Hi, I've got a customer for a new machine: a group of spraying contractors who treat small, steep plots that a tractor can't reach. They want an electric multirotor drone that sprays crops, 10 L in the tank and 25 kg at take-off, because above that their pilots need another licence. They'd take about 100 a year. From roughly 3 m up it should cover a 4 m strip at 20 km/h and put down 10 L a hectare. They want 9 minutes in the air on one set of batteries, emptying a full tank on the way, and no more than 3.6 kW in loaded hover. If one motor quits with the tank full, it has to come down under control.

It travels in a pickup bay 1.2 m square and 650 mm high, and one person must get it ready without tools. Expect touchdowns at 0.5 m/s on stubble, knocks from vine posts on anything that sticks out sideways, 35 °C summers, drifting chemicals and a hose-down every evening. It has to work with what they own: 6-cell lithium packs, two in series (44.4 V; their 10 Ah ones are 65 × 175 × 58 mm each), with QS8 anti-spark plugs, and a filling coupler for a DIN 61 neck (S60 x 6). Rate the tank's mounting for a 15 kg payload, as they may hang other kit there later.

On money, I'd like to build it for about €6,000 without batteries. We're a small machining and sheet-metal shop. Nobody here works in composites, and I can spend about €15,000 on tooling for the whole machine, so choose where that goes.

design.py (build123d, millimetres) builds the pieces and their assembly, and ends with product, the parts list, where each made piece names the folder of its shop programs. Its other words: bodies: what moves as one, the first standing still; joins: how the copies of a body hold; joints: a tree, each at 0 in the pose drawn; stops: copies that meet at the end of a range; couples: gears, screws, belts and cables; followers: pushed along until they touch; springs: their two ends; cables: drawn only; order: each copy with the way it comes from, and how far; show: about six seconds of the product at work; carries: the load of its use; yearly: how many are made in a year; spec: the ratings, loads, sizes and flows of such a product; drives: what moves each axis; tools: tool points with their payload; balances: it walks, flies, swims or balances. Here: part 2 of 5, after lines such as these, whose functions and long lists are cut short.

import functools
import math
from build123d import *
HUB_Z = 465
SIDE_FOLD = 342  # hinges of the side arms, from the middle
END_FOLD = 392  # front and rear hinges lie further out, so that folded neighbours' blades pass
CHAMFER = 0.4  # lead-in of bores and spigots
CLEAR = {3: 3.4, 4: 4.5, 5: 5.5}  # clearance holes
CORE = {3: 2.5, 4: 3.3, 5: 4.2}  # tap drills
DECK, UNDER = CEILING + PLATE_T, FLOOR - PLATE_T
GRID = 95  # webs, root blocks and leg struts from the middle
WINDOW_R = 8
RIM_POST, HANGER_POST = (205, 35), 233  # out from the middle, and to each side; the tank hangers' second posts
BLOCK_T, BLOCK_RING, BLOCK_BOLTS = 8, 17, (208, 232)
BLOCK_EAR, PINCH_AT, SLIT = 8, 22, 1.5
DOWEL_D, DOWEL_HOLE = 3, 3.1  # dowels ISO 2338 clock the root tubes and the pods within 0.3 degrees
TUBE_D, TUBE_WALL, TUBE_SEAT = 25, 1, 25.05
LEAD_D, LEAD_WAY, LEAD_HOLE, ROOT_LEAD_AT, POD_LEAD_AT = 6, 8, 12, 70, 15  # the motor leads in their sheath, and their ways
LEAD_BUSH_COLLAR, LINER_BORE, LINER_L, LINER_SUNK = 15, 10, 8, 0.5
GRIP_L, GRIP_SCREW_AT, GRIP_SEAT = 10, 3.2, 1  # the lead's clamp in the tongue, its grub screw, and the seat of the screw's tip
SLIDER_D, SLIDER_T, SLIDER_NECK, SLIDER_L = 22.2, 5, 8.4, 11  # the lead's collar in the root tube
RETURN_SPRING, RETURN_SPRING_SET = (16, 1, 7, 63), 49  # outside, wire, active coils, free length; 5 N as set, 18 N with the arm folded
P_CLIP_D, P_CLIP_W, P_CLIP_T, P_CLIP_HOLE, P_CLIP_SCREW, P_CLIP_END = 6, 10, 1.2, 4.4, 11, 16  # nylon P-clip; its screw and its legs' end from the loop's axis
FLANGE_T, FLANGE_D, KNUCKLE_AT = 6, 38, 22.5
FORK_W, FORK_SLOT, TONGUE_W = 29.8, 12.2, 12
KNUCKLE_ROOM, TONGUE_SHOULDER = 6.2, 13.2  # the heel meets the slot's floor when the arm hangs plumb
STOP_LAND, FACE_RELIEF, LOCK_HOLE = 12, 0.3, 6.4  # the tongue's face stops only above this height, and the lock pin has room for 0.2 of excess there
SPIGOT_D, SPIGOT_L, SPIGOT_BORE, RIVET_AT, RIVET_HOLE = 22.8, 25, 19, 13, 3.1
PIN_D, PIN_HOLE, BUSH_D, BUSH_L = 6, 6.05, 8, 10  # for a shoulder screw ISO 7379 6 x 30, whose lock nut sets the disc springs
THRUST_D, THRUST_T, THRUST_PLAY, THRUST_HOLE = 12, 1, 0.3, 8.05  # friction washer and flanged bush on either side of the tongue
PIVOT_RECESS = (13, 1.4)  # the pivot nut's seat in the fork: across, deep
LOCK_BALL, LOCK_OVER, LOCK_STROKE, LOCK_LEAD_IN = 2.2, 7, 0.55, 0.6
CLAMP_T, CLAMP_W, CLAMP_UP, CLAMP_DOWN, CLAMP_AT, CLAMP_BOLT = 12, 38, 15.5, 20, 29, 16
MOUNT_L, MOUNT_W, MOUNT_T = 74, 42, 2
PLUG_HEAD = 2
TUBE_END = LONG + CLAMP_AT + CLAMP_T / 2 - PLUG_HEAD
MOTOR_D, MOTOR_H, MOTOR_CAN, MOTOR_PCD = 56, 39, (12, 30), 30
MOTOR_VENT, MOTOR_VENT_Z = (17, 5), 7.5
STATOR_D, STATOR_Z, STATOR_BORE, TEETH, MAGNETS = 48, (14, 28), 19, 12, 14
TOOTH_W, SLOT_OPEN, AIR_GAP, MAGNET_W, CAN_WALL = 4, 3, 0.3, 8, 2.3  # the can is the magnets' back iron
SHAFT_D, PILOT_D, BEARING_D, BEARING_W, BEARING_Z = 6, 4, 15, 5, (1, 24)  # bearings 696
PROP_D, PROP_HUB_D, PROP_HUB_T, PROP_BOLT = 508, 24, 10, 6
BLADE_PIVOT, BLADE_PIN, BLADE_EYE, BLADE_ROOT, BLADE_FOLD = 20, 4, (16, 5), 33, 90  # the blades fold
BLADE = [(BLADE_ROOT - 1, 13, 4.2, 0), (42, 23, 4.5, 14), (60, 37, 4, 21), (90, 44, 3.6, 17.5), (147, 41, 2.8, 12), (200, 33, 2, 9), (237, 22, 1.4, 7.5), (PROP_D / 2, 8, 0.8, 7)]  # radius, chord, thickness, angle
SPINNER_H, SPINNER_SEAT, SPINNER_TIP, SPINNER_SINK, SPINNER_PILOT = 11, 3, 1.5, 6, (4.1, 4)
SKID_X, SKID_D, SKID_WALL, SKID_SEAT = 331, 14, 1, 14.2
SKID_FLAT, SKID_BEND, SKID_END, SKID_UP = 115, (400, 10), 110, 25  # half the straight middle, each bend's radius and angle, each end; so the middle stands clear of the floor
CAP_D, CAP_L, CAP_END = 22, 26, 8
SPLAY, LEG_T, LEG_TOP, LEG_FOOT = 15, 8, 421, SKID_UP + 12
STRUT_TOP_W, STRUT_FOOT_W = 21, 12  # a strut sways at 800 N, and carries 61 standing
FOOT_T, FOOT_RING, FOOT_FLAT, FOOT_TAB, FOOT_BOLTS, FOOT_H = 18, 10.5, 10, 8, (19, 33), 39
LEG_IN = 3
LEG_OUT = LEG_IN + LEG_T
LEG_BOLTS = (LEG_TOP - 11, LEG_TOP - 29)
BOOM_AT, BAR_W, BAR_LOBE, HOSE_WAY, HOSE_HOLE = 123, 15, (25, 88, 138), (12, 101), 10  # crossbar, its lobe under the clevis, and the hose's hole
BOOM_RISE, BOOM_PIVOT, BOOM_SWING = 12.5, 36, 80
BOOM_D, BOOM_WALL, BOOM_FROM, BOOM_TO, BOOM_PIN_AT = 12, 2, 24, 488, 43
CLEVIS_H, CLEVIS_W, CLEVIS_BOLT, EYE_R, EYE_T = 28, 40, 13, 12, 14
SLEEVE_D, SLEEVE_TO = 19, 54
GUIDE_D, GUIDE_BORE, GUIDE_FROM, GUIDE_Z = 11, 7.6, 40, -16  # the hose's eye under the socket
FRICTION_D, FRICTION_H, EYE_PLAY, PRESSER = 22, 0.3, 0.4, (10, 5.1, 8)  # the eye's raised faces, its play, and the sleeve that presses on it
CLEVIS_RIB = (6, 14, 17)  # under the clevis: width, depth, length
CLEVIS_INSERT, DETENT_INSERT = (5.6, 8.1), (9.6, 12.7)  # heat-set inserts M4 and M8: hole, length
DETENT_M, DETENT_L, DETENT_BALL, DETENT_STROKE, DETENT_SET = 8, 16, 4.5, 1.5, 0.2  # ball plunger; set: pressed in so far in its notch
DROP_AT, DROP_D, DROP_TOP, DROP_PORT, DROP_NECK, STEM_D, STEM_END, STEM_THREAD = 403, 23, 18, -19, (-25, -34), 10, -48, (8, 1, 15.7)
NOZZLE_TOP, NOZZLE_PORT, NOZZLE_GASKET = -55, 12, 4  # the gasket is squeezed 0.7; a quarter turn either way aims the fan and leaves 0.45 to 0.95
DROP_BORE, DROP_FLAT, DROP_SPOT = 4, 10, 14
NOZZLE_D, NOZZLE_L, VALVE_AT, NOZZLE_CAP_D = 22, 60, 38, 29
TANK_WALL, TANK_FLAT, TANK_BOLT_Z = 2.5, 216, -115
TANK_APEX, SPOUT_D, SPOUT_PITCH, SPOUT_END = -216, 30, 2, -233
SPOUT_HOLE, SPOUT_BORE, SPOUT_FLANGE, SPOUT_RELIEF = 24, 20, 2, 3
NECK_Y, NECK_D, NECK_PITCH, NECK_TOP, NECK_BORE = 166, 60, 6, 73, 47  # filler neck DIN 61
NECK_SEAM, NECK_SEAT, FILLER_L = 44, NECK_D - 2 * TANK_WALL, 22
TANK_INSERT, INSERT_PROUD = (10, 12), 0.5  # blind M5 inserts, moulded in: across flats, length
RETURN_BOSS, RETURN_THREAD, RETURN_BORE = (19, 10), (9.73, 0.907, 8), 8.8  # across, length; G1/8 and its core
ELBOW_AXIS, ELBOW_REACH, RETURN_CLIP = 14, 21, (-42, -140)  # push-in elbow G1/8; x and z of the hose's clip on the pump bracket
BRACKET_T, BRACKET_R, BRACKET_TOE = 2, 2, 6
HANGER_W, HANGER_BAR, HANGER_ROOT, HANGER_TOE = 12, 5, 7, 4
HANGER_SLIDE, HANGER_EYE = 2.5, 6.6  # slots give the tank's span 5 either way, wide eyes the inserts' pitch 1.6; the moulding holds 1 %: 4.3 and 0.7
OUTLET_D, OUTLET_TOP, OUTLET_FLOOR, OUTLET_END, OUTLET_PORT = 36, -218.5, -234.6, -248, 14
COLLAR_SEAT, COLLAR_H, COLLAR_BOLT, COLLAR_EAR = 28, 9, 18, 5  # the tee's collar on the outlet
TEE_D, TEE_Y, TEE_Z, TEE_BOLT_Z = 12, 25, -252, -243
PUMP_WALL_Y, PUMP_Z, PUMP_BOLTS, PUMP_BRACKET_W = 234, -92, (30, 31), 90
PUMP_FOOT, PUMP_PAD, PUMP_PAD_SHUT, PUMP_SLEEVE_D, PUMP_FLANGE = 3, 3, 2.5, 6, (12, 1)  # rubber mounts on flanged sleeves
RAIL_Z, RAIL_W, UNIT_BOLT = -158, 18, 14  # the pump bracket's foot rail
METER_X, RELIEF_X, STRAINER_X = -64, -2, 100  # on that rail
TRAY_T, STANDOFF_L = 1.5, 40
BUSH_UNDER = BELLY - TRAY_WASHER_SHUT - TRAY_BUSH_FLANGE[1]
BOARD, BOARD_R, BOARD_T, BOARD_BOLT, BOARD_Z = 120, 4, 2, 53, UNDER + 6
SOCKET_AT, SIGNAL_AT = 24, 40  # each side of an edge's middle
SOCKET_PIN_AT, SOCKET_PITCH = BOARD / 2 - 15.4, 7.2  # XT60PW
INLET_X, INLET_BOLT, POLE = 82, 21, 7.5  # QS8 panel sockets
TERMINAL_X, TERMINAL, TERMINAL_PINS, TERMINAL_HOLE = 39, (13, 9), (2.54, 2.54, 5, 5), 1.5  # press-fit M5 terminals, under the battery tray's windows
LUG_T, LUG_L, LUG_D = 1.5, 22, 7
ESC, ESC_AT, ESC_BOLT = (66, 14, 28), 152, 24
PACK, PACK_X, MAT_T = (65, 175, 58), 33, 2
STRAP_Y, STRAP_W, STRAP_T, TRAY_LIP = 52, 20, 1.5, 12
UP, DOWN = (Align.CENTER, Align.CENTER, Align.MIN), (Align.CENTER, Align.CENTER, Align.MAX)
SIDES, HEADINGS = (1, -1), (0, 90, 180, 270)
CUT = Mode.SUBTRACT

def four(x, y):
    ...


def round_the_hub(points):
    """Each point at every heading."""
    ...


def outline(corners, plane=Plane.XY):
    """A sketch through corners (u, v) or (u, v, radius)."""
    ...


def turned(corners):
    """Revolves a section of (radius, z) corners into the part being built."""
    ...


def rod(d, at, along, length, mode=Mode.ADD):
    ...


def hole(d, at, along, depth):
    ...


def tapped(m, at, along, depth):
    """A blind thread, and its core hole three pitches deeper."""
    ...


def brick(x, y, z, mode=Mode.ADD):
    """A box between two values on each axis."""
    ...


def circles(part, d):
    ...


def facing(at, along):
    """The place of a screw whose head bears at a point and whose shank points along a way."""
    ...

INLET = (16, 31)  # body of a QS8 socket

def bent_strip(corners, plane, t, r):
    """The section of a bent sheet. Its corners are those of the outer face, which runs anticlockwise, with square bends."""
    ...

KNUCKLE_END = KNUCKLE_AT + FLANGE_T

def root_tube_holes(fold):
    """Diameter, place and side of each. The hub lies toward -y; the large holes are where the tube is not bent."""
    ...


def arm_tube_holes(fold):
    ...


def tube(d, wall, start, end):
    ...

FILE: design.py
def root_tube(fold):
    with BuildPart() as part:
        tube(TUBE_D, TUBE_WALL, FLANGE_T - fold, fold - FLANGE_T)
        for d, x, side in root_tube_holes(fold):
            hole(d, (x, 0, 0), side, TUBE_D)
    return part.part


def arm_tube(fold):
    with BuildPart() as part:
        tube(TUBE_D, TUBE_WALL, fold + FLANGE_T, TUBE_END)
        for d, x, side in arm_tube_holes(fold):
            hole(d, (x, 0, 0), side, TUBE_D)
    return part.part


def make_side_root_tube():
    return root_tube(SIDE_FOLD)


def make_end_root_tube():
    return root_tube(END_FOLD)


def make_side_arm_tube():
    return arm_tube(SIDE_FOLD)


def make_end_arm_tube():
    return arm_tube(END_FOLD)


def make_lead_bush():
    """Lines the holes of motor plate and arm tube; its collar, which stands on z = 0, is caught between them."""
    r, bore, collar, gap = LEAD_HOLE / 2 - 0.15, LEAD_WAY / 2, LEAD_BUSH_COLLAR / 2, CLAMP_DOWN - TUBE_D / 2 - 0.3
    with BuildPart() as bush:
        turned([(bore, -MOUNT_T + 0.2), (r, -MOUNT_T + 0.2), (r, 0), (collar, 0), (collar, gap), (r, gap), (r, gap + 3.5, 0.5), (bore, gap + 3.5, 1)])
    return bush.part


def make_lead_liner():
    """A bell mouth in each end of the fork's bore and in the tongue's far end. They hold the lead off edges and rivets; the innermost seats the return spring."""
    r, bore = SPIGOT_BORE / 2 - 0.15, LINER_BORE / 2
    with BuildPart() as liner:
        turned([(bore, 0, 3), (r, 0), (r, LINER_L, CHAMFER), (bore, LINER_L, 1.5)])
    return liner.part


GRIP_R, GRIP_BORE = SPIGOT_BORE / 2 - 0.15, LEAD_D + 0.1


def make_lead_clamp():
    """In the tongue's bore, whose face is z = 0. The grub screw holds it there and closes its slit on the lead; slacked, it comes out of the folded arm."""
    end = LINER_SUNK + GRIP_L
    with BuildPart() as clamp:
        turned([(GRIP_BORE / 2, LINER_SUNK, 2), (GRIP_R, LINER_SUNK), (GRIP_R, end, CHAMFER), (GRIP_BORE / 2, end, 1)])
        brick((-SLIT / 2, SLIT / 2), (SLIT - GRIP_R, GRIP_R), (0, end), CUT)
        brick((GRIP_R - GRIP_SEAT, GRIP_R), (-2, 2), (GRIP_SCREW_AT - 1.7, GRIP_SCREW_AT + 1.7), CUT)
    return clamp.part


def make_lead_collar():
    """Slides in the root tube; a cable tie draws its two fingers on the lead. The spring on its face, z = 0, pulls the lead back out of the closing hinge."""
    r, neck, bore, pilot = SLIDER_D / 2, SLIDER_NECK / 2, GRIP_BORE / 2, RETURN_SPRING[0] / 2 - RETURN_SPRING[1] - 0.3
    with BuildPart() as collar:
        turned([(bore, 3), (pilot - CHAMFER, 3), (pilot, 3 - CHAMFER), (pilot, 0), (r, 0, 2), (r, -SLIDER_T, 2), (neck, -SLIDER_T), (neck, 1.2 - SLIDER_L), (neck + 0.6, 1.2 - SLIDER_L),
                (neck + 0.6, -SLIDER_L), (bore, -SLIDER_L, 1)])
        brick((-SLIT / 2, SLIT / 2), (-r, r), (-SLIDER_L, -SLIDER_T), CUT)
    return collar.part


def make_return_spring():
    return ring(RETURN_SPRING[0], RETURN_SPRING[0] - 2 * RETURN_SPRING[1], RETURN_SPRING_SET)


def fork_outline():
    with BuildSketch(Plane.YZ) as sketch:
        Circle(FLANGE_D / 2)
        Rectangle(FORK_W, 2 * KNUCKLE_END)
        fillet(sketch.vertices().filter_by_position(Axis.Y, -KNUCKLE_AT, KNUCKLE_AT), 3.5)
    return sketch.sketch


def tongue_outline():
    with BuildSketch(Plane.YZ) as sketch:
        Circle(FLANGE_D / 2)
        Rectangle(FLANGE_D + 2, 2 * TONGUE_SHOULDER, mode=Mode.INTERSECT)
        Rectangle(TONGUE_W, 2 * KNUCKLE_END)
        fillet(sketch.vertices().filter_by_position(Axis.Y, -KNUCKLE_AT, KNUCKLE_AT), 3.2)
    return sketch.sketch


def hinge_side(way, heel):
    """A hinge half seen along its pins: the flange on one side of the joint, and the two round knuckles."""
    with BuildSketch(Plane.XZ) as sketch:
        with Locations((way * FLANGE_T / 2, 0)):
            Rectangle(FLANGE_T, 2 * KNUCKLE_AT)
        with Locations((0, KNUCKLE_AT), (0, -KNUCKLE_AT)):
            Circle(FLANGE_T)
        if heel:
            with Locations((-KNUCKLE_ROOM, -KNUCKLE_END)):
                Rectangle(KNUCKLE_ROOM, FLANGE_T, align=Align.MIN)
    return sketch.sketch


def spigot(part, way):
    rod(SPIGOT_D, (way * FLANGE_T, 0, 0), (way, 0, 0), SPIGOT_L)
    hole(SPIGOT_BORE, (0, 0, 0), (way, 0, 0), FLANGE_T + SPIGOT_L)
    chamfer(circles(part, SPIGOT_BORE) + circles(part, SPIGOT_D).sort_by(lambda e: way * e.arc_center.X)[-1:], CHAMFER)


PIVOT_SLOT = (-TONGUE_W / 2 - THRUST_T, TONGUE_W / 2 + THRUST_T + THRUST_PLAY)
FORK_SLOTS = [(1, (-FORK_SLOT / 2, FORK_SLOT / 2)), (-1, PIVOT_SLOT)]


def make_hinge_fork():
    """On the root tube; the joint's face is x = 0. Disc springs on the pivot press the thrust bush, which slides in the cheek on +y, on the tongue,
    and that on the friction washer: 2.6 N m, against 1.2 of the arm's weight. So an arm is lowered by hand, and stays folded."""
    with BuildPart() as fork:
        extrude(fork_outline(), FLANGE_T, both=True)
        extrude(hinge_side(-1, False), FLANGE_D, both=True, mode=Mode.INTERSECT)
        for s, slot in FORK_SLOTS:
            brick((-FLANGE_D, FLANGE_D), slot, (s * (KNUCKLE_AT - KNUCKLE_ROOM), s * FLANGE_D), CUT)
            hole(PIN_HOLE, (0, -FORK_W, s * KNUCKLE_AT), (0, 1, 0), 2 * FORK_W)
        hole(THRUST_HOLE, (0, 0, -KNUCKLE_AT), (0, 1, 0), FORK_W)
        hole(PIVOT_RECESS[0], (0, -FORK_W / 2, -KNUCKLE_AT), (0, 1, 0), PIVOT_RECESS[1])
        mouths = circles(fork, PIN_HOLE).group_by(Axis.Z)[-1].sort_by(Axis.Y)
        chamfer([mouths[0], mouths[-1]], CHAMFER)
        spigot(fork, -1)
        hole(RIVET_HOLE, (-FLANGE_T - RIVET_AT, 0, 0), (0, 0, 1), TUBE_D)  # on top, where the lead doesn't bear
    return fork.part


def make_hinge_tongue():
    """On the folding arm. Lift presses the land under its lock knuckle on the fork's face, with 450 N; excess on the faces shows only 1.3 times at the lock."""
    with BuildPart() as tongue:
        extrude(tongue_outline(), KNUCKLE_ROOM, both=True)
        extrude(hinge_side(1, True), FLANGE_D, both=True, mode=Mode.INTERSECT)
        brick((0, FACE_RELIEF), (-FLANGE_D, FLANGE_D), (FLANGE_T - KNUCKLE_AT, STOP_LAND), CUT)
        hole(LOCK_HOLE, (0, -TONGUE_W, KNUCKLE_AT), (0, 1, 0), 2 * TONGUE_W)
        hole(BUSH_D, (0, -TONGUE_W, -KNUCKLE_AT), (0, 1, 0), 2 * TONGUE_W)
        chamfer(circles(tongue, LOCK_HOLE).group_by(Axis.Z)[-1], LOCK_LEAD_IN)
        chamfer(circles(tongue, BUSH_D).sort_by(Axis.Y)[-1], CHAMFER)
        spigot(tongue, 1)
        hole(RIVET_HOLE, (FLANGE_T + RIVET_AT, 0, 0), (0, 0, 1), TUBE_D)
        hole(3, (GRIP_SCREW_AT, 0, 0), (0, 1, 0), FLANGE_D)  # the lead clamp's grub screw
    return tongue.part


CLAMP_TAP = 12


def pod_clamp_outline():
    w = CLAMP_W / 2
    return outline([(-w, -CLAMP_DOWN, 1), (w, -CLAMP_DOWN, 1), (w, CLAMP_UP, 1), (-w, CLAMP_UP, 1)])


def make_pod_clamp():
    with BuildPart() as clamp:
        extrude(pod_clamp_outline(), CLAMP_T / 2, both=True)
        Cylinder(TUBE_SEAT / 2, CLAMP_T, mode=CUT)
        chamfer(circles(clamp, TUBE_SEAT), CHAMFER)
        brick((0, CLAMP_W), (-SLIT / 2, SLIT / 2), (-CLAMP_T, CLAMP_T), CUT)
        hole(DOWEL_D, (0, 0, 0), (0, -1, 0), CLAMP_DOWN)  # the inner clamp's dowel
        for s in SIDES:
            hole(CLEAR[3], (s * CLAMP_BOLT, -CLAMP_DOWN, 0), (0, 1, 0), CLAMP_DOWN + CLAMP_UP - CLAMP_TAP)
            hole(3, (s * CLAMP_BOLT, CLAMP_UP, 0), (0, -1, 0), CLAMP_TAP)
    return clamp.part


MOTOR_BOLTS = four(*[MOTOR_PCD / 2 * math.sqrt(0.5)] * 2)


def make_motor_plate():
    with BuildPart() as plate:
        with BuildSketch():
            RectangleRounded(MOUNT_L, MOUNT_W, 5)
            with Locations(MOTOR_BOLTS + four(CLAMP_AT, CLAMP_BOLT)):
                Circle(CLEAR[3] / 2, mode=CUT)
            Circle(6.5, mode=CUT)  # clears the shaft's clip
            with Locations((-POD_LEAD_AT, 0)):
                Circle(LEAD_HOLE / 2, mode=CUT)  # motor leads
        extrude(amount=MOUNT_T)
    return plate.part


def spinner_section():
    return [(0, 0), (PROP_HUB_D / 2, 0), (PROP_HUB_D / 2, 2), (SPINNER_TIP, SPINNER_H), (0, SPINNER_H)]


def make_spinner():
    with BuildPart() as spinner:
        turned(spinner_section())
        hole(SPINNER_PILOT[0], (0, 0, 0), (0, 0, 1), SPINNER_PILOT[1])
        for s in SIDES:
            hole(CLEAR[3], (s * PROP_BOLT, 0, 0), (0, 0, 1), SPINNER_H)
            hole(SPINNER_SINK, (s * PROP_BOLT, 0, SPINNER_SEAT), (0, 0, 1), SPINNER_H)
    return spinner.part


# ---------------------------------------------------------------- landing gear

LEG_PLACE = Pos(SKID_X, 0, CAP_D / 2 - HUB_Z) * Rot(0, -SPLAY, 0)
GUSSET_TAP, GUSSET_TOP_TAP = 12, (9, 12)


def on_leg(out, up):
    """A point of the leg's frame, as x and z of the hub."""
    p = (LEG_PLACE * Pos(out, 0, up)).position
    return p.X, p.Z


RELIEF_AT, RELIEF_D = on_leg(LEG_IN + 1, LEG_TOP - 1), 4.5  # for the leg's corner
INTO_BRACKET = (-math.cos(math.radians(SPLAY)), -math.sin(math.radians(SPLAY)), 0)


def leg_bracket_outline():
    back, front = BLOCK_BOLTS[0] - 7, BLOCK_BOLTS[1] + 6
    return outline([(back, UNDER, 1), (back, UNDER - 15, 4), (*on_leg(LEG_IN - 15, LEG_BOLTS[1] - 7), 4), (*on_leg(LEG_IN, LEG_BOLTS[1] - 7), 1),
                    on_leg(LEG_IN, LEG_TOP), (*on_leg(LEG_OUT + 5.25, LEG_TOP), 1), (front, UNDER, 1)])


def make_leg_bracket():
    """Under a root block. The leg's top edge bears on its shoulder. Drawn in the hub's x and z."""
    with BuildPart() as bracket:
        extrude(leg_bracket_outline(), BLOCK_T / 2, both=True)
        hole(RELIEF_D, (*RELIEF_AT, -BLOCK_T), (0, 0, 1), 2 * BLOCK_T)
        tapped(4, (BLOCK_BOLTS[0], UNDER, 0), (0, -1, 0), GUSSET_TOP_TAP[0])
        hole(4, (BLOCK_BOLTS[1], UNDER, 0), (0, -1, 0), GUSSET_TOP_TAP[1])
        for up in LEG_BOLTS:
            tapped(4, (*on_leg(LEG_IN, up), 0), INTO_BRACKET, GUSSET_TAP)
    return bracket.part


LUG_BOLTS = [SKID_UP + up for up in FOOT_BOLTS]
LEG_HOLES = [(s * GRID, up) for s in SIDES for up in (*LEG_BOLTS, *LUG_BOLTS)] + [(s * CLEVIS_BOLT, BOOM_AT) for s in SIDES]


def make_leg():
    """An H of two tapered struts and the boom's crossbar."""
    edge = lambda way, up: GRID + way * (STRUT_FOOT_W + (STRUT_TOP_W - STRUT_FOOT_W) * (up - LEG_FOOT) / (LEG_TOP - LEG_FOOT)) / 2
    (lobe, low, high), under, over = BAR_LOBE, BOOM_AT - BAR_W / 2, BOOM_AT + BAR_W / 2
    half = [(lobe, low, 6), (lobe + 2, under, 8), (edge(-1, under), under, 10), (edge(-1, LEG_FOOT), LEG_FOOT, 3), (edge(1, LEG_FOOT), LEG_FOOT, 3),
            (edge(1, LEG_TOP), LEG_TOP, 3), (edge(-1, LEG_TOP), LEG_TOP, 3), (edge(-1, over), over, 10), (lobe + 6, over, 8), (lobe - 2, high, 6)]
    with BuildPart() as leg:
        with BuildSketch():
            add(outline(half + [(-y, up, r) for y, up, r in half[::-1]]))
            with Locations(LEG_HOLES):
                Circle(CLEAR[4] / 2, mode=CUT)
            with Locations([(s * HOSE_WAY[0], HOSE_WAY[1]) for s in SIDES]):
                Circle(HOSE_HOLE / 2, mode=CUT)
            with Locations((0, BOOM_AT)):
                Circle(DETENT_M / 2, mode=CUT)  # a screwdriver sets the boom's detent through it
        extrude(amount=LEG_T)
    return leg.part


def skid_lug_outline():
    back = LEG_IN - FOOT_TAB
    with BuildSketch() as sketch:
        add(outline([(back, 0), (LEG_IN, 0), (LEG_IN, FOOT_H, 1), (back, FOOT_H, 3)]))
        Circle(FOOT_RING)
        fillet(sketch.vertices().filter_by_position(Axis.Y, 1, FOOT_RING), 3.2)
        Rectangle(2 * FOOT_FLAT, 4 * FOOT_H, mode=Mode.INTERSECT)  # seats of the cross bolt and its nut
    return sketch.sketch


def make_skid_lug():
    """The leg is screwed to its solid tab; a cross bolt keeps the skid in its eye."""
    with BuildPart() as lug:
        extrude(skid_lug_outline(), FOOT_T / 2, both=True)
        Cylinder(SKID_SEAT / 2, FOOT_T, mode=CUT)
        chamfer(circles(lug, SKID_SEAT), CHAMFER)
        hole(CLEAR[3], (FOOT_FLAT, 0, 0), (-1, 0, 0), 2 * FOOT_FLAT)
        for up in FOOT_BOLTS:
            hole(4, (LEG_IN, up, 0), (-1, 0, 0), FOOT_TAB)
    return lug.part


def skid_line():
    """The skid's axis, bowed toward -z."""
    with BuildLine(Plane.XZ) as line:
        middle = Line((0, 0), (SKID_FLAT, 0))
        bend = JernArc(middle @ 1, middle % 1, SKID_BEND[0], -SKID_BEND[1])
        Line(bend @ 1, bend @ 1 + (bend % 1) * SKID_END)
    return line.wire()


def make_skid():
    """It stands on its caps alone, and is the gear's spring: 0.09 mm for each N on a cap."""
    with BuildPart() as skid:
        with BuildSketch(Plane.YZ):
            Circle(SKID_D / 2)
            Circle(SKID_D / 2 - SKID_WALL, mode=CUT)
        sweep(path=skid_line())
        hole(CLEAR[3], (GRID, -SKID_D, 0), (0, 1, 0), 2 * SKID_D)
        mirror(about=Plane.YZ)
    return skid.part


# ---------------------------------------------------------------- booms

CLEVIS_FOOT = Pos(-BOOM_PIVOT, 0, 0) * Rot(0, BOOM_RISE - SPLAY, 0)  # the leg's outer face, in the boom's frame
BOOM_PLACE = LEG_PLACE * Pos(LEG_OUT, 0, BOOM_AT) * CLEVIS_FOOT.inverse()
EYE_ROOM, EYE_FACE, DETENT_INSERT_AT = EYE_R + 0.3, EYE_T / 2 + FRICTION_H, 29
NOTCH_AT = EYE_ROOM - DETENT_STROKE + DETENT_SET + DETENT_BALL / 2 * (1 - math.sqrt(2))  # apex of the square V that the ball lies in


def make_boom_clevis():
    """Disc springs press a sleeve through the upper ear on the socket's eye, and that on the lower ear: 0.9 N m of friction, and 0.4 from the detent."""
    with BuildPart() as clevis:
        with BuildSketch():
            add(outline([(-BOOM_PIVOT - 2, -CLEVIS_W / 2), (-4, -CLEVIS_W / 2, 8), (6, -10), (6, 10), (-4, CLEVIS_W / 2, 8), (-BOOM_PIVOT - 2, CLEVIS_W / 2)]))
            Circle(EYE_R)
        extrude(amount=CLEVIS_H / 2, both=True)
        fillet(clevis.edges().group_by(Axis.Z)[0] + clevis.edges().group_by(Axis.Z)[-1], 1.5)
        width, depth, length = CLEVIS_RIB
        back, under = -BOOM_PIVOT - 3, -CLEVIS_H / 2
        extrude(outline([(back, under + 1), (back, under - depth), (2 - BOOM_PIVOT, under - depth), (4 - BOOM_PIVOT, under - 3, 8), (length - BOOM_PIVOT, under + 1)], Plane.XZ), width / 2, both=True)
        with Locations(CLEVIS_FOOT):
            brick((-10, 0), (-CLEVIS_W, CLEVIS_W), (-2 * CLEVIS_H, CLEVIS_H), CUT)
            for s in SIDES:
                hole(CLEVIS_INSERT[0], (0, s * CLEVIS_BOLT, 0), (1, 0, 0), CLEVIS_INSERT[1] + 3)
        with BuildSketch(Plane.XY.offset(-EYE_FACE)):  # the socket's swing; its flanks are the stops
            Circle(EYE_ROOM)
            for s in SIDES:
                with Locations(Rot(0, 0, s * BOOM_SWING)):
                    Rectangle(CLEVIS_W, SLEEVE_D, align=(Align.MIN, Align.CENTER))
            Rectangle(CLEVIS_W, 2 * CLEVIS_W, align=(Align.MIN, Align.CENTER))
        extrude(amount=2 * EYE_FACE + EYE_PLAY, mode=CUT)
        hole(PRESSER[0] + 0.4, (0, 0, 0), (0, 0, 1), CLEVIS_H)
        hole(CLEAR[5], (0, 0, -CLEVIS_H), (0, 0, 1), 2 * CLEVIS_H)
        for d, x in ((DETENT_M + 0.3, 0), (DETENT_INSERT[0], DETENT_INSERT_AT - DETENT_INSERT[1] - 1), (DETENT_INSERT[0] + 1, DETENT_INSERT_AT)):  # ball plunger in an insert
            hole(d, (-x, 0, 0), (-1, 0, 0), BOOM_PIVOT + 2)
    return clevis.part


def make_boom_socket():
    """It bears 18 N m; in a crash it breaks before boom or leg bend."""
    with BuildPart() as socket:
        with BuildSketch():
            Circle(EYE_R)
            Rectangle(SLEEVE_TO / 2, SLEEVE_D, align=(Align.MIN, Align.CENTER))
        extrude(amount=EYE_T / 2, both=True)
        Cylinder(FRICTION_D / 2, EYE_T + 2 * FRICTION_H)
        extrude(outline([(-NOTCH_AT, 0), (-NOTCH_AT - 4, 4), (-NOTCH_AT - 4, -4)]), EYE_T, both=True, mode=CUT)  # the detent's notch
        with BuildSketch(Plane.YZ.offset(BOOM_FROM - 2)):
            Circle(SLEEVE_D / 2 + 0.5)
        with BuildSketch(Plane.YZ.offset(SLEEVE_TO)):
            Circle(SLEEVE_D / 2 - 1)
        loft()
        extrude(outline([(BOOM_FROM, 0), (BOOM_FROM, -SLEEVE_D / 2), (GUIDE_FROM, GUIDE_Z + 3), (SLEEVE_TO, GUIDE_Z + 3), (SLEEVE_TO, 0)], Plane.XZ), 3, both=True)
        rod(GUIDE_D, (GUIDE_FROM, 0, GUIDE_Z), (1, 0, 0), SLEEVE_TO - GUIDE_FROM)
        hole(GUIDE_BORE, (BOOM_FROM, 0, GUIDE_Z), (1, 0, 0), SLEEVE_TO)
        hole(BOOM_D + 0.3, (BOOM_FROM, 0, 0), (1, 0, 0), SLEEVE_TO)
        chamfer(circles(socket, BOOM_D + 0.3).sort_by(Axis.X)[-1], CHAMFER)
        hole(5.3, (0, 0, -EYE_T), (0, 0, 1), 2 * EYE_T)
        hole(CLEAR[3], (BOOM_PIN_AT, -SLEEVE_D, 0), (0, 1, 0), 2 * SLEEVE_D)
        for s in SIDES:
            hole(8, (BOOM_PIN_AT, s * (SLEEVE_D / 2 - 1.5), 0), (0, s, 0), 5)  # seats of bolt and nut
    return socket.part


def make_boom():
    with BuildPart() as part:
        tube(BOOM_D, BOOM_WALL, BOOM_FROM, BOOM_TO)
        hole(CLEAR[3], (BOOM_PIN_AT, -BOOM_D, 0), (0, 1, 0), 2 * BOOM_D)
    return part.part


DROP_END, DROP_SEAT, PORT_TAP = STEM_END - STEM_THREAD[2], BOOM_D + 0.2, 6


def drop_section():
    r, thread = DROP_D / 2, STEM_THREAD[0] / 2
    return [(0, DROP_END), (thread - 0.7, DROP_END), (thread, DROP_END + 0.7), (thread, STEM_END - 2), (thread - 0.7, STEM_END - 2), (thread - 0.7, STEM_END),
            (STEM_D / 2, STEM_END), (STEM_D / 2, DROP_NECK[1], 6), (r, DROP_NECK[0], 4), (r, DROP_TOP, 8), (0, DROP_TOP)]


def make_nozzle_drop():
    """Slides on the boom and is set by the grub screw in its crown; the liquid runs down its stem."""
    with BuildPart() as drop:
        turned(drop_section())
        hole(DROP_SEAT, (-DROP_D, 0, 0), (1, 0, 0), 2 * DROP_D)
        hole(5, (0, 0, 0), (0, 0, 1), DROP_TOP)
        hole(DROP_BORE, (0, 0, DROP_END), (0, 0, 1), DROP_PORT - DROP_END + 2)
        hole(DROP_SPOT, (-DROP_FLAT + 1, 0, DROP_PORT), (-1, 0, 0), 5)  # seat of the hose fitting
        hole(5, (-DROP_FLAT + 1, 0, DROP_PORT), (1, 0, 0), PORT_TAP)
        hole(CORE[5], (-DROP_FLAT + 1, 0, DROP_PORT), (1, 0, 0), DROP_FLAT)
    return drop.part


# ---------------------------------------------------------------- tank mounts and outlet

HANGER_IN, HANGER_UNDER = TANK_FLAT + INSERT_PROUD, BUSH_UNDER - HANGER_BAR
HANGER_X = HANGER_IN + HANGER_TOE
PUMP_BACK, PUMP_FLANGE_FROM, PUMP_WINDOW = PUMP_WALL_Y + BRACKET_T, RIM_POST[0] - 7, (44, 40)


def tank_hanger_outline():
    inner, outer, middle, end = RIM_POST[0] - HANGER_SLIDE - 5, HANGER_POST + HANGER_SLIDE + 5, (RIM_POST[0] + HANGER_POST) / 2, TANK_BOLT_Z - 7
    return outline([(inner, BUSH_UNDER, 1), (inner, HANGER_UNDER, 1), (middle - HANGER_ROOT / 2, HANGER_UNDER, 3.2), (HANGER_IN, TANK_BOLT_Z + 30), (HANGER_IN, end, 1.5),
                    (HANGER_X, end, 1), (HANGER_X, TANK_BOLT_Z + 30), (middle + HANGER_ROOT / 2, HANGER_UNDER, 3.2), (outer, HANGER_UNDER, 1), (outer, BUSH_UNDER, 1)])


def hanger_slots():
    with BuildSketch(Plane.XZ.offset(-BUSH_UNDER)) as sketch:
        with Locations((RIM_POST[0], 0), (HANGER_POST, 0)):
            SlotCenterToCenter(2 * HANGER_SLIDE, CLEAR[4])
    return sketch.sketch


def make_tank_hanger():
    """A T under two posts, slid in its slots to the tank's measured span. Its leg is a leaf of 85 N/mm: the tank's growth in 30 K asks 55 N of an insert,
    and the full tank bends it by 25 MPa for each g sideways. Drawn in the hub's x and z."""
    with BuildPart() as hanger:
        extrude(tank_hanger_outline(), HANGER_W / 2, both=True)
        extrude(hanger_slots(), HANGER_BAR, dir=(0, -1, 0), mode=CUT)
        hole(HANGER_EYE, (HANGER_X, TANK_BOLT_Z, 0), (-1, 0, 0), HANGER_TOE)
    return hanger.part


PUMP_HOLES = [(x, PUMP_Z + z) for x, z in four(*PUMP_BOLTS)]

RAIL_HOLES = [(x + s * UNIT_BOLT, RAIL_Z) for x in (METER_X, RELIEF_X, STRAINER_X) for s in SIDES]
CLINCH_HOLE = 5.4  # self-clinching nuts M4
RETURN_CLIP_SCREW = (RETURN_CLIP[0] + P_CLIP_SCREW, RETURN_CLIP[1])


def pump_bracket_outline(top):
    """Corners (x, z) of the bracket's wall and foot rail, from the height top down."""
    half, left, right = PUMP_BRACKET_W / 2, METER_X - UNIT_BOLT - 8, STRAINER_X + UNIT_BOLT + 8
    over, under = RAIL_Z + RAIL_W / 2, RAIL_Z - RAIL_W / 2
    return [(-half, top, 0), (-half, over, BRACKET_TOE), (left, over, BRACKET_TOE), (left, under, BRACKET_TOE), (right, under, BRACKET_TOE), (right, over, BRACKET_TOE),
            (half, over + RAIL_W, BRACKET_TOE), (half, top, 0)]


def make_pump_bracket():
    with BuildPart() as bracket:
        extrude(bent_strip([(PUMP_BACK, RAIL_Z - RAIL_W), (PUMP_BACK, BUSH_UNDER), (PUMP_FLANGE_FROM, BUSH_UNDER)], Plane.YZ, BRACKET_T, BRACKET_R), 2 * STRAINER_X, both=True)
        extrude(outline(pump_bracket_outline(BUSH_UNDER + 1), Plane.XZ), -PUMP_BACK - 1, mode=Mode.INTERSECT)
        for s in SIDES:
            hole(CLEAR[4], (s * RIM_POST[1], RIM_POST[0], BUSH_UNDER), (0, 0, -1), BRACKET_T)
        with BuildSketch(Plane.XZ.offset(-PUMP_BACK)):
            with Locations(PUMP_HOLES + RAIL_HOLES):
                Circle(CLINCH_HOLE / 2)
            with Locations(RETURN_CLIP_SCREW):
                Circle(CLEAR[4] / 2)
            with Locations((0, PUMP_Z)):
                RectangleRounded(*PUMP_WINDOW, WINDOW_R)
        extrude(amount=BRACKET_T, mode=CUT)
    return bracket.part


def make_pump_pad():
    return ring(11, PUMP_SLEEVE_D, PUMP_PAD)


OUTLET_PORT_DEPTH, OUTLET_BORE, OUTLET_SHOULDER = 11, 6, TEE_BOLT_Z + COLLAR_H / 2


def outlet_section():
    r, seat = OUTLET_D / 2, COLLAR_SEAT / 2
    return [(OUTLET_PORT / 2, OUTLET_END), (seat - 0.5, OUTLET_END), (seat, OUTLET_END + 0.5), (seat, OUTLET_SHOULDER), (r, OUTLET_SHOULDER), (r, OUTLET_TOP), (SPOUT_D / 2, OUTLET_TOP),
            (SPOUT_D / 2, OUTLET_FLOOR), (OUTLET_BORE / 2, OUTLET_FLOOR), (OUTLET_BORE / 2, OUTLET_END + OUTLET_PORT_DEPTH), (OUTLET_PORT / 2, OUTLET_END + OUTLET_PORT_DEPTH)]


def make_outlet():
    """Screws on the tank's spout, M30 x 2, and stays there: the strainer is at the pump."""
    with BuildPart() as outlet:
        turned(outlet_section())
    return outlet.part


def make_tee_collar():
    """Turned on the outlet until the tee faces the booms; one bolt then pinches it and holds the tee."""
    with BuildPart() as collar:
        Cylinder(OUTLET_D / 2, COLLAR_H)
        brick((0, COLLAR_BOLT + 4.5), (-COLLAR_EAR - 3, TEE_Y - TEE_D / 2), (-COLLAR_H / 2, COLLAR_H / 2))
        fillet(collar.edges().filter_by(Axis.Z).group_by(Axis.X)[-1], 1)
        Cylinder(COLLAR_SEAT / 2 + 0.05, COLLAR_H, mode=CUT)
        chamfer(circles(collar, COLLAR_SEAT + 0.1), CHAMFER)
        brick((0, OUTLET_D), (-SLIT / 2, SLIT / 2), (-COLLAR_H, COLLAR_H), CUT)
        hole(CLEAR[3], (COLLAR_BOLT, -COLLAR_EAR, 0), (0, 1, 0), TEE_Y + COLLAR_EAR)
        with BuildSketch(facing((COLLAR_BOLT, -COLLAR_EAR, 0), (0, 1, 0))):  # pocket that holds the M3 nut
            RegularPolygon(5.8 / 2, 6, major_radius=False)
        extrude(amount=OUTLET_D, mode=CUT)
    return collar.part


# ---------------------------------------------------------------- bought: motor, propeller

def make_motor_base():
    """Mounting boss, vented flare and the tube that holds the bearings and the stator."""
    r, seat = MOTOR_D / 2 - 0.5, BEARING_D / 2
    top = BEARING_Z[1] + BEARING_W
    with BuildPart() as base:
        turned([(seat, 0), (20, 0), (20, 3.5), (r, 8), (r, MOTOR_CAN[0] - 0.5), (r - 1.5, MOTOR_CAN[0] - 0.5), (r - 1.5, 9), (19, 5), (STATOR_BORE / 2, 5), (STATOR_BORE / 2, top), (seat, top),
                (seat, BEARING_Z[1]), (seat - 1, BEARING_Z[1]), (seat - 1, BEARING_Z[0] + BEARING_W), (seat, BEARING_Z[0] + BEARING_W)])
        for k in range(6):  # oval cooling slots in the flare
            with BuildSketch(Plane.YZ.rotated((0, 0, 30 + 60 * k)).offset(20.5)):
                with Locations((0, MOTOR_VENT_Z)):
                    SlotOverall(*MOTOR_VENT)
            extrude(amount=10, mode=CUT)
        for x, y in MOTOR_BOLTS:
            hole(3, (x, y, 0), (0, 0, 1), 5)
        hole(LEAD_WAY, (-POD_LEAD_AT, 0, 0), (0, 0, 1), 8)  # the three phase leads leave here
    return base.part


def make_motor_stator():
    with BuildPart() as core:
        with BuildSketch(Plane.XY.offset(STATOR_Z[0])):
            Circle(STATOR_D / 2)
            Circle(STATOR_D / 2 - 1.5, mode=CUT)
            with PolarLocations(STATOR_D / 2, TEETH, 180 / TEETH):
                Rectangle(5, SLOT_OPEN, mode=CUT)
            Circle(STATOR_BORE / 2 + 2.5)
            with PolarLocations(17, TEETH):
                Rectangle(12, TOOTH_W)
            Circle(STATOR_BORE / 2, mode=CUT)
        extrude(amount=STATOR_Z[1] - STATOR_Z[0])
    return core.part


def make_motor_winding():
    """Twelve coils and the ring of their connections."""
    middle, stack = sum(STATOR_Z) / 2, STATOR_Z[1] - STATOR_Z[0]
    with BuildPart() as winding:
        with PolarLocations(17.6, TEETH):
            with Locations((0, 0, middle)):
                Box(8.4, 6.8, stack + 5)
                Box(9, TOOTH_W, stack, mode=CUT)
        turned([(14, STATOR_Z[0] - 4), (19, STATOR_Z[0] - 4), (19, STATOR_Z[0] - 2), (14, STATOR_Z[0] - 2)])
    return winding.part


def make_motor_can():
    with BuildPart() as can:
        with BuildSketch(Plane.XY.offset(MOTOR_CAN[0])):
            Circle(MOTOR_D / 2)
            Circle(MOTOR_D / 2 - CAN_WALL, mode=CUT)
        extrude(amount=MOTOR_CAN[1] - MOTOR_CAN[0])
        with PolarLocations(STATOR_D / 2 + AIR_GAP + 1, MAGNETS):  # magnets
            with Locations((0, 0, sum(STATOR_Z) / 2)):
                Box(2, MAGNET_W, STATOR_Z[1] - STATOR_Z[0])
    return can.part


def make_motor_bell():
    r, z, top = MOTOR_D / 2, MOTOR_CAN[1], BEARING_Z[1] + BEARING_W
    with BuildPart() as bell:
        turned([(SHAFT_D / 2, top), (4.4, top), (4.4, 31.5), (12, 31.5), (15, 35), (r - 2.5, z + 1.5), (r - 2.5, z), (r, z), (r, z + 2.5), (15, MOTOR_H - 1.5), (PROP_HUB_D / 2, MOTOR_H), (SHAFT_D / 2, MOTOR_H)])
        with PolarLocations(20.5, 6, 30):
            Box(8, 12, 4 * MOTOR_H, mode=CUT)  # windows between the spokes
        for s in SIDES:
            hole(3, (s * PROP_BOLT, 0, MOTOR_H), (0, 0, -1), 8)
    return bell.part


def make_motor_shaft():
    r, end = SHAFT_D / 2, MOTOR_H + PROP_HUB_T + 3
    with BuildPart() as shaft:
        turned([(0, -1), (r, -1), (r, 0.3), (2.5, 0.3), (2.5, 1), (r, 1), (r, MOTOR_H), (PILOT_D / 2, MOTOR_H), (PILOT_D / 2, end - CHAMFER), (PILOT_D / 2 - CHAMFER, end), (0, end)])
    return shaft.part


def ring(outside, bore, height, z=0.0):
    with BuildPart() as part:
        rod(outside, (0, 0, z), (0, 0, 1), height)
        if bore:
            hole(bore, (0, 0, z), (0, 0, 1), height)
    return part.part


def make_shaft_clip():
    with BuildPart() as clip:
        add(ring(11, 5, 0.7, 0.3))
        brick((0, 6), (-2, 2), (0, 1), CUT)
    return clip.part


def make_bearing_outer_ring():
    return ring(BEARING_D, 9, BEARING_W)


def make_bearing_inner_ring():
    return ring(8.9, SHAFT_D, BEARING_W)


def propeller_hub():
    """Two straps round a block, which stops the blades; their pivot screws are drawn as part of it"""
    eye, gap = BLADE_EYE[0] / 2, BLADE_EYE[1] + 0.1
    with BuildPart() as hub:
        with BuildSketch():
            SlotCenterToCenter(2 * BLADE_PIVOT, 2 * eye)
            Circle(PROP_HUB_D / 2)
        extrude(amount=PROP_HUB_T / 2, both=True)
        for s in SIDES:
            brick((s * (BLADE_PIVOT - eye - 0.05), s * 2 * BLADE_PIVOT), (-PROP_HUB_D, PROP_HUB_D), (-gap / 2, gap / 2), CUT)
            rod(BLADE_PIN, (s * BLADE_PIVOT, 0, -gap / 2), (0, 0, 1), gap)
            with Locations((s * BLADE_PIVOT, 0, PROP_HUB_T / 2)):
                Cone(0.95 * BLADE_PIN, 0.6 * BLADE_PIN, 2, align=UP)
        for x, d in ((0, PILOT_D + 0.05), (PROP_BOLT, 3.1), (-PROP_BOLT, 3.1)):
            hole(d, (x, 0, -PROP_HUB_T), (0, 0, 1), 2 * PROP_HUB_T)
    return hub.part


def blade(hand):
    """Of a propeller 20 x 7.8 inch, which lifts 31 N at 4200 rpm and 58 N at 5800. With hand 1 it turns anticlockwise about z and blows toward +z."""
    aerofoil = [(-0.6, 0.04), (-0.3, -0.5), (0.05, -0.8), (0.3, -0.55), (0.4, 0), (0.3, 0.25), (0.05, 0.2), (-0.3, 0.14), (-0.6, 0.16)]
    with BuildPart() as part:
        for radius, chord, thick, angle in BLADE:
            with BuildSketch(Plane.YZ.offset(radius)):
                with BuildLine():
                    points = [Vector(u * chord, (v + 0.28) * thick).rotate(Axis.Z, -angle) for u, v in aerofoil]
                    edge = Spline(*[(hand * p.X, p.Y) for p in points])
                    Line(edge @ 1, edge @ 0)
                make_face()
        loft()
        with BuildSketch():
            with Locations((BLADE_PIVOT, 0)):
                Circle(BLADE_EYE[0] / 2)
                Rectangle(BLADE_ROOT - BLADE_PIVOT, BLADE_EYE[0], align=(Align.MIN, Align.CENTER))
                Circle(BLADE_PIN / 2 + 0.03, mode=CUT)
        extrude(amount=BLADE_EYE[1] / 2, both=True)
    return part.part


def make_propeller_cw():
    return propeller_hub()


def make_propeller_ccw():
    return propeller_hub()


def make_blade_cw():
    return blade(1)


def make_blade_ccw():
    return blade(-1)


def make_tube_plug():
    with BuildPart() as plug:
        r = TUBE_D / 2
        turned([(0, PLUG_HEAD), (r - 0.6, PLUG_HEAD), (r - 0.1, PLUG_HEAD - 0.5), (r - 0.1, 0), (r - 2.2, 0), (r - 2.2, -13), (r - 3.8, -13), (r - 3.8, 0), (0, 0)])
        for k in range(1, 5):  # ribs, drawn as the tube bends them
            add(ring(TUBE_D - 2 * TUBE_WALL + 0.09, TUBE_D - 6, 0.9, -2.8 * k))
    return plug.part


def make_skid_cap():
    r = CAP_D / 2
    with BuildPart() as cap:
        turned([(0, CAP_END), (r, CAP_END, r - 2), (r, CAP_END - CAP_L, 3), (SKID_D / 2 - 0.15, CAP_END - CAP_L), (SKID_D / 2 - 0.15, 0), (0, 0)])
    return cap.part


# ---------------------------------------------------------------- bought: liquid path

PUMP_SOLE, PUMP_STACK = 24.5, PUMP_FLANGE[1] + PUMP_FOOT + 2 * PUMP_PAD_SHUT
PUMP_Y = PUMP_BACK + PUMP_FLANGE[1] + PUMP_PAD_SHUT + PUMP_SOLE  # its shaft
PUMP_PORT_X, PUMP_PORT_Y, PUMP_PORT_Z = 48, 13, -40
METER_Y, METER_L, RELIEF_L, RAIL_LIFT = PUMP_Y - PUMP_PORT_Y, 56, 44, 12
STRAINER_Y, STRAINER_ENDS, TAP_AT, BOWL_THREAD, BOWL_TOP, BOWL_END = PUMP_Y + PUMP_PORT_Y, (-22, 48), 26, (24, 2, 8), -4, -38


def make_pump_motor():
    """Pump head, crank case, foot and the finned can with its driver; x along the shaft, y away from the bracket."""
    with BuildPart() as pump:
        brick((34, 61), (-24, 24), (-24, 24))
        fillet(pump.edges().filter_by(Axis.X), 6)
        brick((6, 34), (-PUMP_SOLE, PUMP_SOLE), (-PUMP_SOLE, PUMP_SOLE))
        brick((-38, 38), (-PUMP_SOLE, PUMP_FOOT - PUMP_SOLE), (-38, 38))
        rod(46, (-62, 0, 0), (1, 0, 0), 68)
        chamfer(pump.edges().group_by(Axis.X)[0], 3)
        for x in range(-52, -8, 10):
            rod(48.8, (x, 0, 0), (1, 0, 0), 3)
        for s, d in ((1, 8), (-1, 6)):  # push-in ports: suction, pressure
            rod(d + 7, (PUMP_PORT_X, s * PUMP_PORT_Y, PUMP_PORT_Z), (0, 0, 1), 18)
            hole(d + 0.1, (PUMP_PORT_X, s * PUMP_PORT_Y, PUMP_PORT_Z), (0, 0, 1), 34)
        hole(38, (42, 0, 0), (1, 0, 0), 12)  # diaphragm chamber
        hole(28.6, (-48, 0, 0), (1, 0, 0), 44)
        hole(6.05, (-56, 0, 0), (1, 0, 0), 66)
        hole(30, (10, 0, 0), (1, 0, 0), 24)
        hole(3, (22, 0, 0), (0, 0, -1), 30)  # breather of the crank case
        for x, z in four(*PUMP_BOLTS):
            hole(PUMP_SLEEVE_D + 0.6, (x, -PUMP_SOLE, z), (0, 1, 0), PUMP_FOOT)
    return pump.part


def make_pump_rotor():
    with BuildPart() as rotor:
        rod(6, (-55, 0, 0), (1, 0, 0), 80)
        rod(28, (-47.9, 0, 0), (1, 0, 0), 43.8)
        rod(18, (16, 0, 1.5), (1, 0, 0), 10)  # the eccentric that works the diaphragm
    return rotor.part


def make_pump_sleeve():
    """The screw is tightened on it, not on the rubber; its flange spans the clinch nut's hole, and bears 2 kN with 22 MPa."""
    with BuildPart() as sleeve:
        Cylinder(PUMP_SLEEVE_D / 2, PUMP_STACK, align=UP)
        Cylinder(PUMP_FLANGE[0] / 2, PUMP_FLANGE[1], align=UP)
        hole(4.2, (0, 0, 0), (0, 0, 1), PUMP_STACK)
    return sleeve.part


def rail_foot(y):
    """The foot by which a unit whose ports lie at y is screwed to the pump bracket's rail."""
    back = PUMP_BACK - y
    brick((-UNIT_BOLT - 5, UNIT_BOLT + 5), (back, back + 3), (-4, RAIL_LIFT + 5))
    brick((-4, 4), (back, 0), (-4, 6))
    for s in SIDES:
        hole(CLEAR[4], (s * UNIT_BOLT, back, RAIL_LIFT), (0, 1, 0), 3)


def make_flow_meter():
    with BuildPart() as meter:
        rail_foot(METER_Y)
        rod(13, (-METER_L / 2, 0, 0), (1, 0, 0), METER_L)
        rod(22, (0, -11, 0), (0, 1, 0), 23)
        hole(6.1, (-METER_L / 2, 0, 0), (1, 0, 0), METER_L)
    return meter.part


RETURN_PORT = 18


def make_relief_valve():
    """In the line along x. Over 3 bar it opens to the port below; a 0.5 bleed is always open there, so the pump clears its air."""
    with BuildPart() as valve:
        rail_foot(METER_Y)
        rod(13, (-RELIEF_L / 2, 0, 0), (1, 0, 0), RELIEF_L)
        rod(13, (0, 0, 0), (0, 0, -1), RETURN_PORT)
        rod(16, (0, -8, 0), (0, 1, 0), 34)  # the spring's case
        hole(6.1, (-RELIEF_L / 2, 0, 0), (1, 0, 0), RELIEF_L)
        hole(6.1, (0, 0, -RETURN_PORT), (0, 0, 1), RETURN_PORT - 5)
        hole(0.5, (0, 0, 0), (0, 0, -1), RETURN_PORT)
    return valve.part


def make_strainer_head():
    """The liquid comes in at +x, passes the tap, goes down into the bowl and comes up through the mesh."""
    out, inlet = STRAINER_ENDS
    d, pitch, length = BOWL_THREAD
    with BuildPart() as head:
        rail_foot(STRAINER_Y)
        rod(15, (out, 0, 0), (1, 0, 0), inlet - out)
        rod(d + 6, (0, 0, BOWL_TOP - length), (0, 0, 1), length - BOWL_TOP + 7)
        rod(14, (TAP_AT, 0, -9), (0, 0, 1), 17)
        hole(d, (0, 0, BOWL_TOP), (0, 0, -1), length)
        hole(9.05, (TAP_AT, 0, -7), (0, 0, 1), 15)
        for x, along, reach, end in ((out, 1, -out + 2, 0), (inlet, -1, inlet - 6, 8.5)):
            hole(8.1, (x, 0, 0), (along, 0, 0), 6)
            hole(5, (x, 0, 0), (along, 0, 0), reach)
            hole(4, (end, 0, 0), (0, 0, -1), -BOWL_TOP)
    return head.part


def make_strainer_tap():
    """Open with its lever along the hose. Shut, it keeps the tank's liquid in while the bowl is off."""
    with BuildPart() as tap:
        rod(9, (0, 0, -7), (0, 0, 1), 15)
        rod(12, (0, 0, 8), (0, 0, 1), 9)
        brick((0, 24), (-2, 2), (9, 17))
        hole(5, (-5, 0, 0), (1, 0, 0), 10)
    return tap.part


def make_strainer_bowl():
    r, neck = BOWL_THREAD[0] / 2, BOWL_TOP - BOWL_THREAD[2]
    with BuildPart() as bowl:
        turned([(0, BOWL_END), (r + 1, BOWL_END, 4), (r + 1, neck), (r, neck), (r, BOWL_TOP), (r - 1.5, BOWL_TOP), (r - 1.5, BOWL_END + 2), (0, BOWL_END + 2)])
        with Locations((0, 0, neck - 12)), PolarLocations(r + 2, 6):
            Box(4, 2.5, 20)  # ribs for a wet glove
    return bowl.part


def make_strainer():
    """A mesh thimble that stands in the bowl and comes out with it."""
    foot = BOWL_END + 2
    with BuildPart() as strainer:
        turned([(0, foot), (6, foot), (6, BOWL_TOP), (5, BOWL_TOP), (5, foot + 1), (0, foot + 1)])
        with Locations((0, 0, (foot + BOWL_TOP) / 2)), PolarLocations(5.5, 6):
            Box(3, 3, BOWL_TOP - foot - 6, mode=CUT)
    return strainer.part


def make_outlet_gasket():
    return ring(SPOUT_D + 0.2, SPOUT_BORE, 2)


TEE_ARM, TEE_STEM, TEE_EYE = 21, 17, 11


def make_tee():
    with BuildPart() as tee:
        rod(TEE_D, (-TEE_ARM, 0, 0), (1, 0, 0), 2 * TEE_ARM)
        rod(TEE_D - 0.2, (0, 0, 0), (0, 0, -1), TEE_STEM)
        eye = (COLLAR_BOLT, -TEE_D / 2, TEE_BOLT_Z - TEE_Z)
        rod(7.8, eye, (0, 1, 0), TEE_EYE)
        hole(6.1, (-TEE_ARM, 0, 0), (1, 0, 0), 2 * TEE_ARM)
        hole(6, (0, 0, 0), (0, 0, -1), TEE_STEM)
        hole(3.2, eye, (0, 1, 0), TEE_EYE)
    return tee.part


def make_hose_cartridge():
    with BuildPart() as cartridge:
        crest = OUTLET_PORT / 2 + 0.045  # the barbs bite 0.3 deeper than they are drawn
        barbs = [p for z in (2.5, 4.5, 6.5) for p in ((crest, z), (crest - 0.4, z + 1.4), (crest - 0.4, z + 2))]
        turned([(4.05, -2.5), (6, -2.5), (6, 0), (crest, 0), *barbs, (crest, 8.5), (crest, OUTLET_PORT_DEPTH - 1), (OUTLET_PORT / 2 - 0.5, OUTLET_PORT_DEPTH), (3, OUTLET_PORT_DEPTH), (3, OUTLET_PORT_DEPTH - 1), (4.05, OUTLET_PORT_DEPTH - 1)])
    return cartridge.part


def make_filler_cap():
    r = NECK_D / 2
    with BuildPart() as cap:
        turned([(r, -FILLER_L), (r + 4, -FILLER_L), (r + 4, 5, 3), (1, 5), (1, 1.6), (r, 1.6)])  # vented in the middle
        with PolarLocations(r + 5, 12):
            Cylinder(2.5, 4 * FILLER_L, mode=CUT)
    return cap.part


def make_filler_gasket():
    return ring(NECK_D - 0.4, NECK_BORE, 2)


FITTING_L = 19


def make_hose_fitting():
    with BuildPart() as fitting:
        turned([(1.25, -4), (2.5, -4), (2.5, 0), (5.2, 0), (5.2, 16.5), (4, 16.5), (4, 17.6), (5, 17.6), (5, FITTING_L), (3.1, FITTING_L), (3.1, 2), (1.25, 2)])
        with BuildSketch():
            RegularPolygon(5.5, 6, major_radius=False)
            Circle(4, mode=CUT)
        extrude(amount=4)
    return fitting.part


def make_return_elbow():
    """Its hexagon seals on z = 0, and the hose goes 17 deep into its collet from +x. Its swivelling body and its collet are drawn as part of it"""
    body, axis = 12.8, (0, 0, ELBOW_AXIS)
    with BuildPart() as elbow:
        with BuildSketch():
            RegularPolygon(13 / 2, 6, major_radius=False)
        extrude(amount=5)
        rod(RETURN_THREAD[0], (0, 0, 0), (0, 0, -1), 6)
        chamfer(elbow.faces().sort_by(Axis.Z)[0].edges(), 0.5)
        rod(body, (0, 0, 5), (0, 0, 1), ELBOW_AXIS - 5 + body / 2)
        fillet(elbow.faces().sort_by(Axis.Z)[-1].edges(), 3)
        rod(body - 0.8, axis, (1, 0, 0), ELBOW_REACH - 2.5)
        rod(10, axis, (1, 0, 0), ELBOW_REACH)
        hole(4.2, (0, 0, ELBOW_AXIS + 2.5), (0, 0, -1), ELBOW_AXIS + 9)
        hole(4, axis, (1, 0, 0), ELBOW_REACH)
        hole(6.2, (ELBOW_REACH, 0, ELBOW_AXIS), (-1, 0, 0), 17)
    return elbow.part


def make_nozzle_body():
    """Hangs on the drop's M8 x 1, where a thin nut locks it with its fan across the track. Its side branch holds the diaphragm valve that shuts when the pump stops."""
    r = NOZZLE_D / 2
    with BuildPart() as body:
        turned([(4, 0), (6.5, 0), (r, -8, 3), (r, -44), (8.5, -46), (8.5, -NOZZLE_L - 6), (2, -NOZZLE_L - 6), (2, -NOZZLE_PORT), (4, -NOZZLE_PORT)])
        rod(19, (0, 0, -VALVE_AT), (-1, 0, 0), 24)
        hole(4, (0, 0, 0), (0, 0, -1), NOZZLE_L)
        hole(10, (0, 0, -VALVE_AT), (-1, 0, 0), 24)
    return body.part


def make_nozzle_gasket():
    return ring(STEM_THREAD[0] - 0.1, DROP_BORE, NOZZLE_GASKET)


def make_valve_cap():
    r = NOZZLE_CAP_D / 2
    with BuildPart() as cap:
        turned([(9.5, 0), (r, 0, 5), (r, 22, 11), (0, 22), (0, 12), (9.5, 12)])
    return cap.part


def make_nozzle_cap():
    """Quarter-turn cap round the tip."""
    r = NOZZLE_CAP_D / 2
    with BuildPart() as cap:
        turned([(8.5, 0), (r - 3, 0), (r, -7, 8), (r, -22, 10), (7, -31), (5, -31), (5, -17), (8.5, -17)])
    return cap.part


def make_nozzle_tip():
    with BuildPart() as tip:
        turned([(2, 0), (8.4, 0), (8.4, -2), (4.9, -2), (4.9, -18, 3), (0.6, -18), (0.6, -15), (2, -13)])
        brick((-6, 6), (-0.5, 0.5), (-19, -16.5), CUT)  # the slot that spreads the fan
    return tip.part


# ---------------------------------------------------------------- electrics

def make_power_board():
    with BuildPart() as board:
        with BuildSketch():
            RectangleRounded(BOARD, BOARD, BOARD_R)
            with Locations(four(BOARD_BOLT, BOARD_BOLT)):
                Circle(1.6, mode=CUT)
            with Locations([(s * TERMINAL_X, POLE) for s in SIDES]), GridLocations(*TERMINAL_PINS):
                Circle(TERMINAL_HOLE / 2, mode=CUT)
            with Locations(round_the_hub([(SOCKET_PIN_AT, s * SOCKET_AT + t * SOCKET_PITCH / 2) for s in SIDES for t in SIDES])):
                Circle(1.35, mode=CUT)
        extrude(amount=BOARD_T)
    return board.part


def make_board_terminal():
    with BuildPart() as terminal:
        Box(TERMINAL[0], TERMINAL[0], TERMINAL[1], align=UP)
        with GridLocations(*TERMINAL_PINS):  # square pins, drawn as the holes grip them
            Cylinder(TERMINAL_HOLE / 2 + 0.015, BOARD_T + 1, align=DOWN)
        hole(5, (0, 0, TERMINAL[1]), (0, 0, -1), TERMINAL[1] - 1)
    return terminal.part


def make_cable_lug():
    with BuildPart() as lug:
        with BuildSketch():
            with Locations((4, 0)):
                SlotCenterToCenter(8, 11)
            Circle(5.3 / 2, mode=CUT)
        extrude(amount=LUG_T)
        rod(LUG_D, (LUG_L, 0, LUG_T + 1.5), (-1, 0, 0), LUG_L - 10)  # crimped on the lead
        hole(4.5, (LUG_L, 0, LUG_T + 1.5), (-1, 0, 0), 8)
    return lug.part


XT60, PLUG_L = (17, 15.5, 8), 14
XT60_KEY = [(-6.8, 1), (4.8, 1), (6.8, 3), (6.8, 5), (4.8, 7), (-6.8, 7)]


def make_board_socket():
    """XT60, lying on the board with its mouth at x = 0."""
    with BuildPart() as socket:
        brick((-XT60[0], 0), (-XT60[1] / 2, XT60[1] / 2), (0, XT60[2]))
        extrude(outline(XT60_KEY, Plane.YZ), -8, mode=CUT)
        for s in SIDES:  # solder pins
            rod(2.4, (SOCKET_PIN_AT - BOARD / 2, s * SOCKET_PITCH / 2, 3), (0, 0, -1), 3 + BOARD_T + 1)
    return socket.part


def make_controller_plug():
    with BuildPart() as plug:
        brick((0, PLUG_L), (-XT60[1] / 2, XT60[1] / 2), (0, XT60[2]))
        extrude(outline([(y * 1.003, z) for y, z in XT60_KEY], Plane.YZ), -7.5)  # a tight fit
    return plug.part


def make_speed_controller():
    """Potted in a finned case whose back, y = 0, is screwed to a web."""
    with BuildPart() as case:
        brick((-ESC[0] / 2, ESC[0] / 2), (0, ESC[1]), (-ESC[2] / 2, ESC[2] / 2))
        fillet(case.edges().filter_by(Axis.X), 1.5)
        for s in SIDES:
            hole(3, (s * ESC_BOLT, 0, 0), (0, 1, 0), 6)
            for z in (5, 9):
                brick((-ESC[0], ESC[0]), (ESC[1] - 2.5, ESC[1]), (s * z, s * (z + 2)), CUT)
        for z in (-5, 0, 5):  # sockets for the motor leads' 3.5 mm plugs, which pass the grommets one by one
            hole(3.5, (ESC[0] / 2, ESC[1] / 2, z), (-1, 0, 0), 6)
    return case.part


def make_battery():
    with BuildPart() as pack:
        Box(*PACK, align=UP)
        fillet(pack.edges().filter_by(Axis.Y), 4)
        chamfer(pack.faces().filter_by(Axis.Y).edges(), 2)
    return pack.part


def make_battery_strap():
    """Round both packs and under the tray."""
    half, under = PACK_X + PACK[0] / 2, TRAY_T + MAT_T
    with BuildPart() as strap:
        with BuildSketch(Plane.XZ):
            with Locations((0, (PACK[2] - under) / 2)):
                RectangleRounded(2 * (half + STRAP_T), PACK[2] + under + 2 * STRAP_T, 2)
                RectangleRounded(2 * half, PACK[2] + under, 0.5, mode=CUT)
        extrude(amount=STRAP_W / 2, both=True)
        brick((-12, 12), (-STRAP_W / 2 - 2, STRAP_W / 2 + 2), (PACK[2] + 0.5, PACK[2] + 4))  # buckle
    return strap.part


INLET_H, INLET_PLUG_H = 30, 30


def inlet_key(z, tight):
    x, y = INLET[0] / 2 - 1.5 + tight, INLET[1] / 2 - 1.5
    return outline([(-x, -y), (x, -y), (x, y - 4), (x - 4, y), (4 - x, y), (-x, y - 4)], Plane.XY.offset(z))
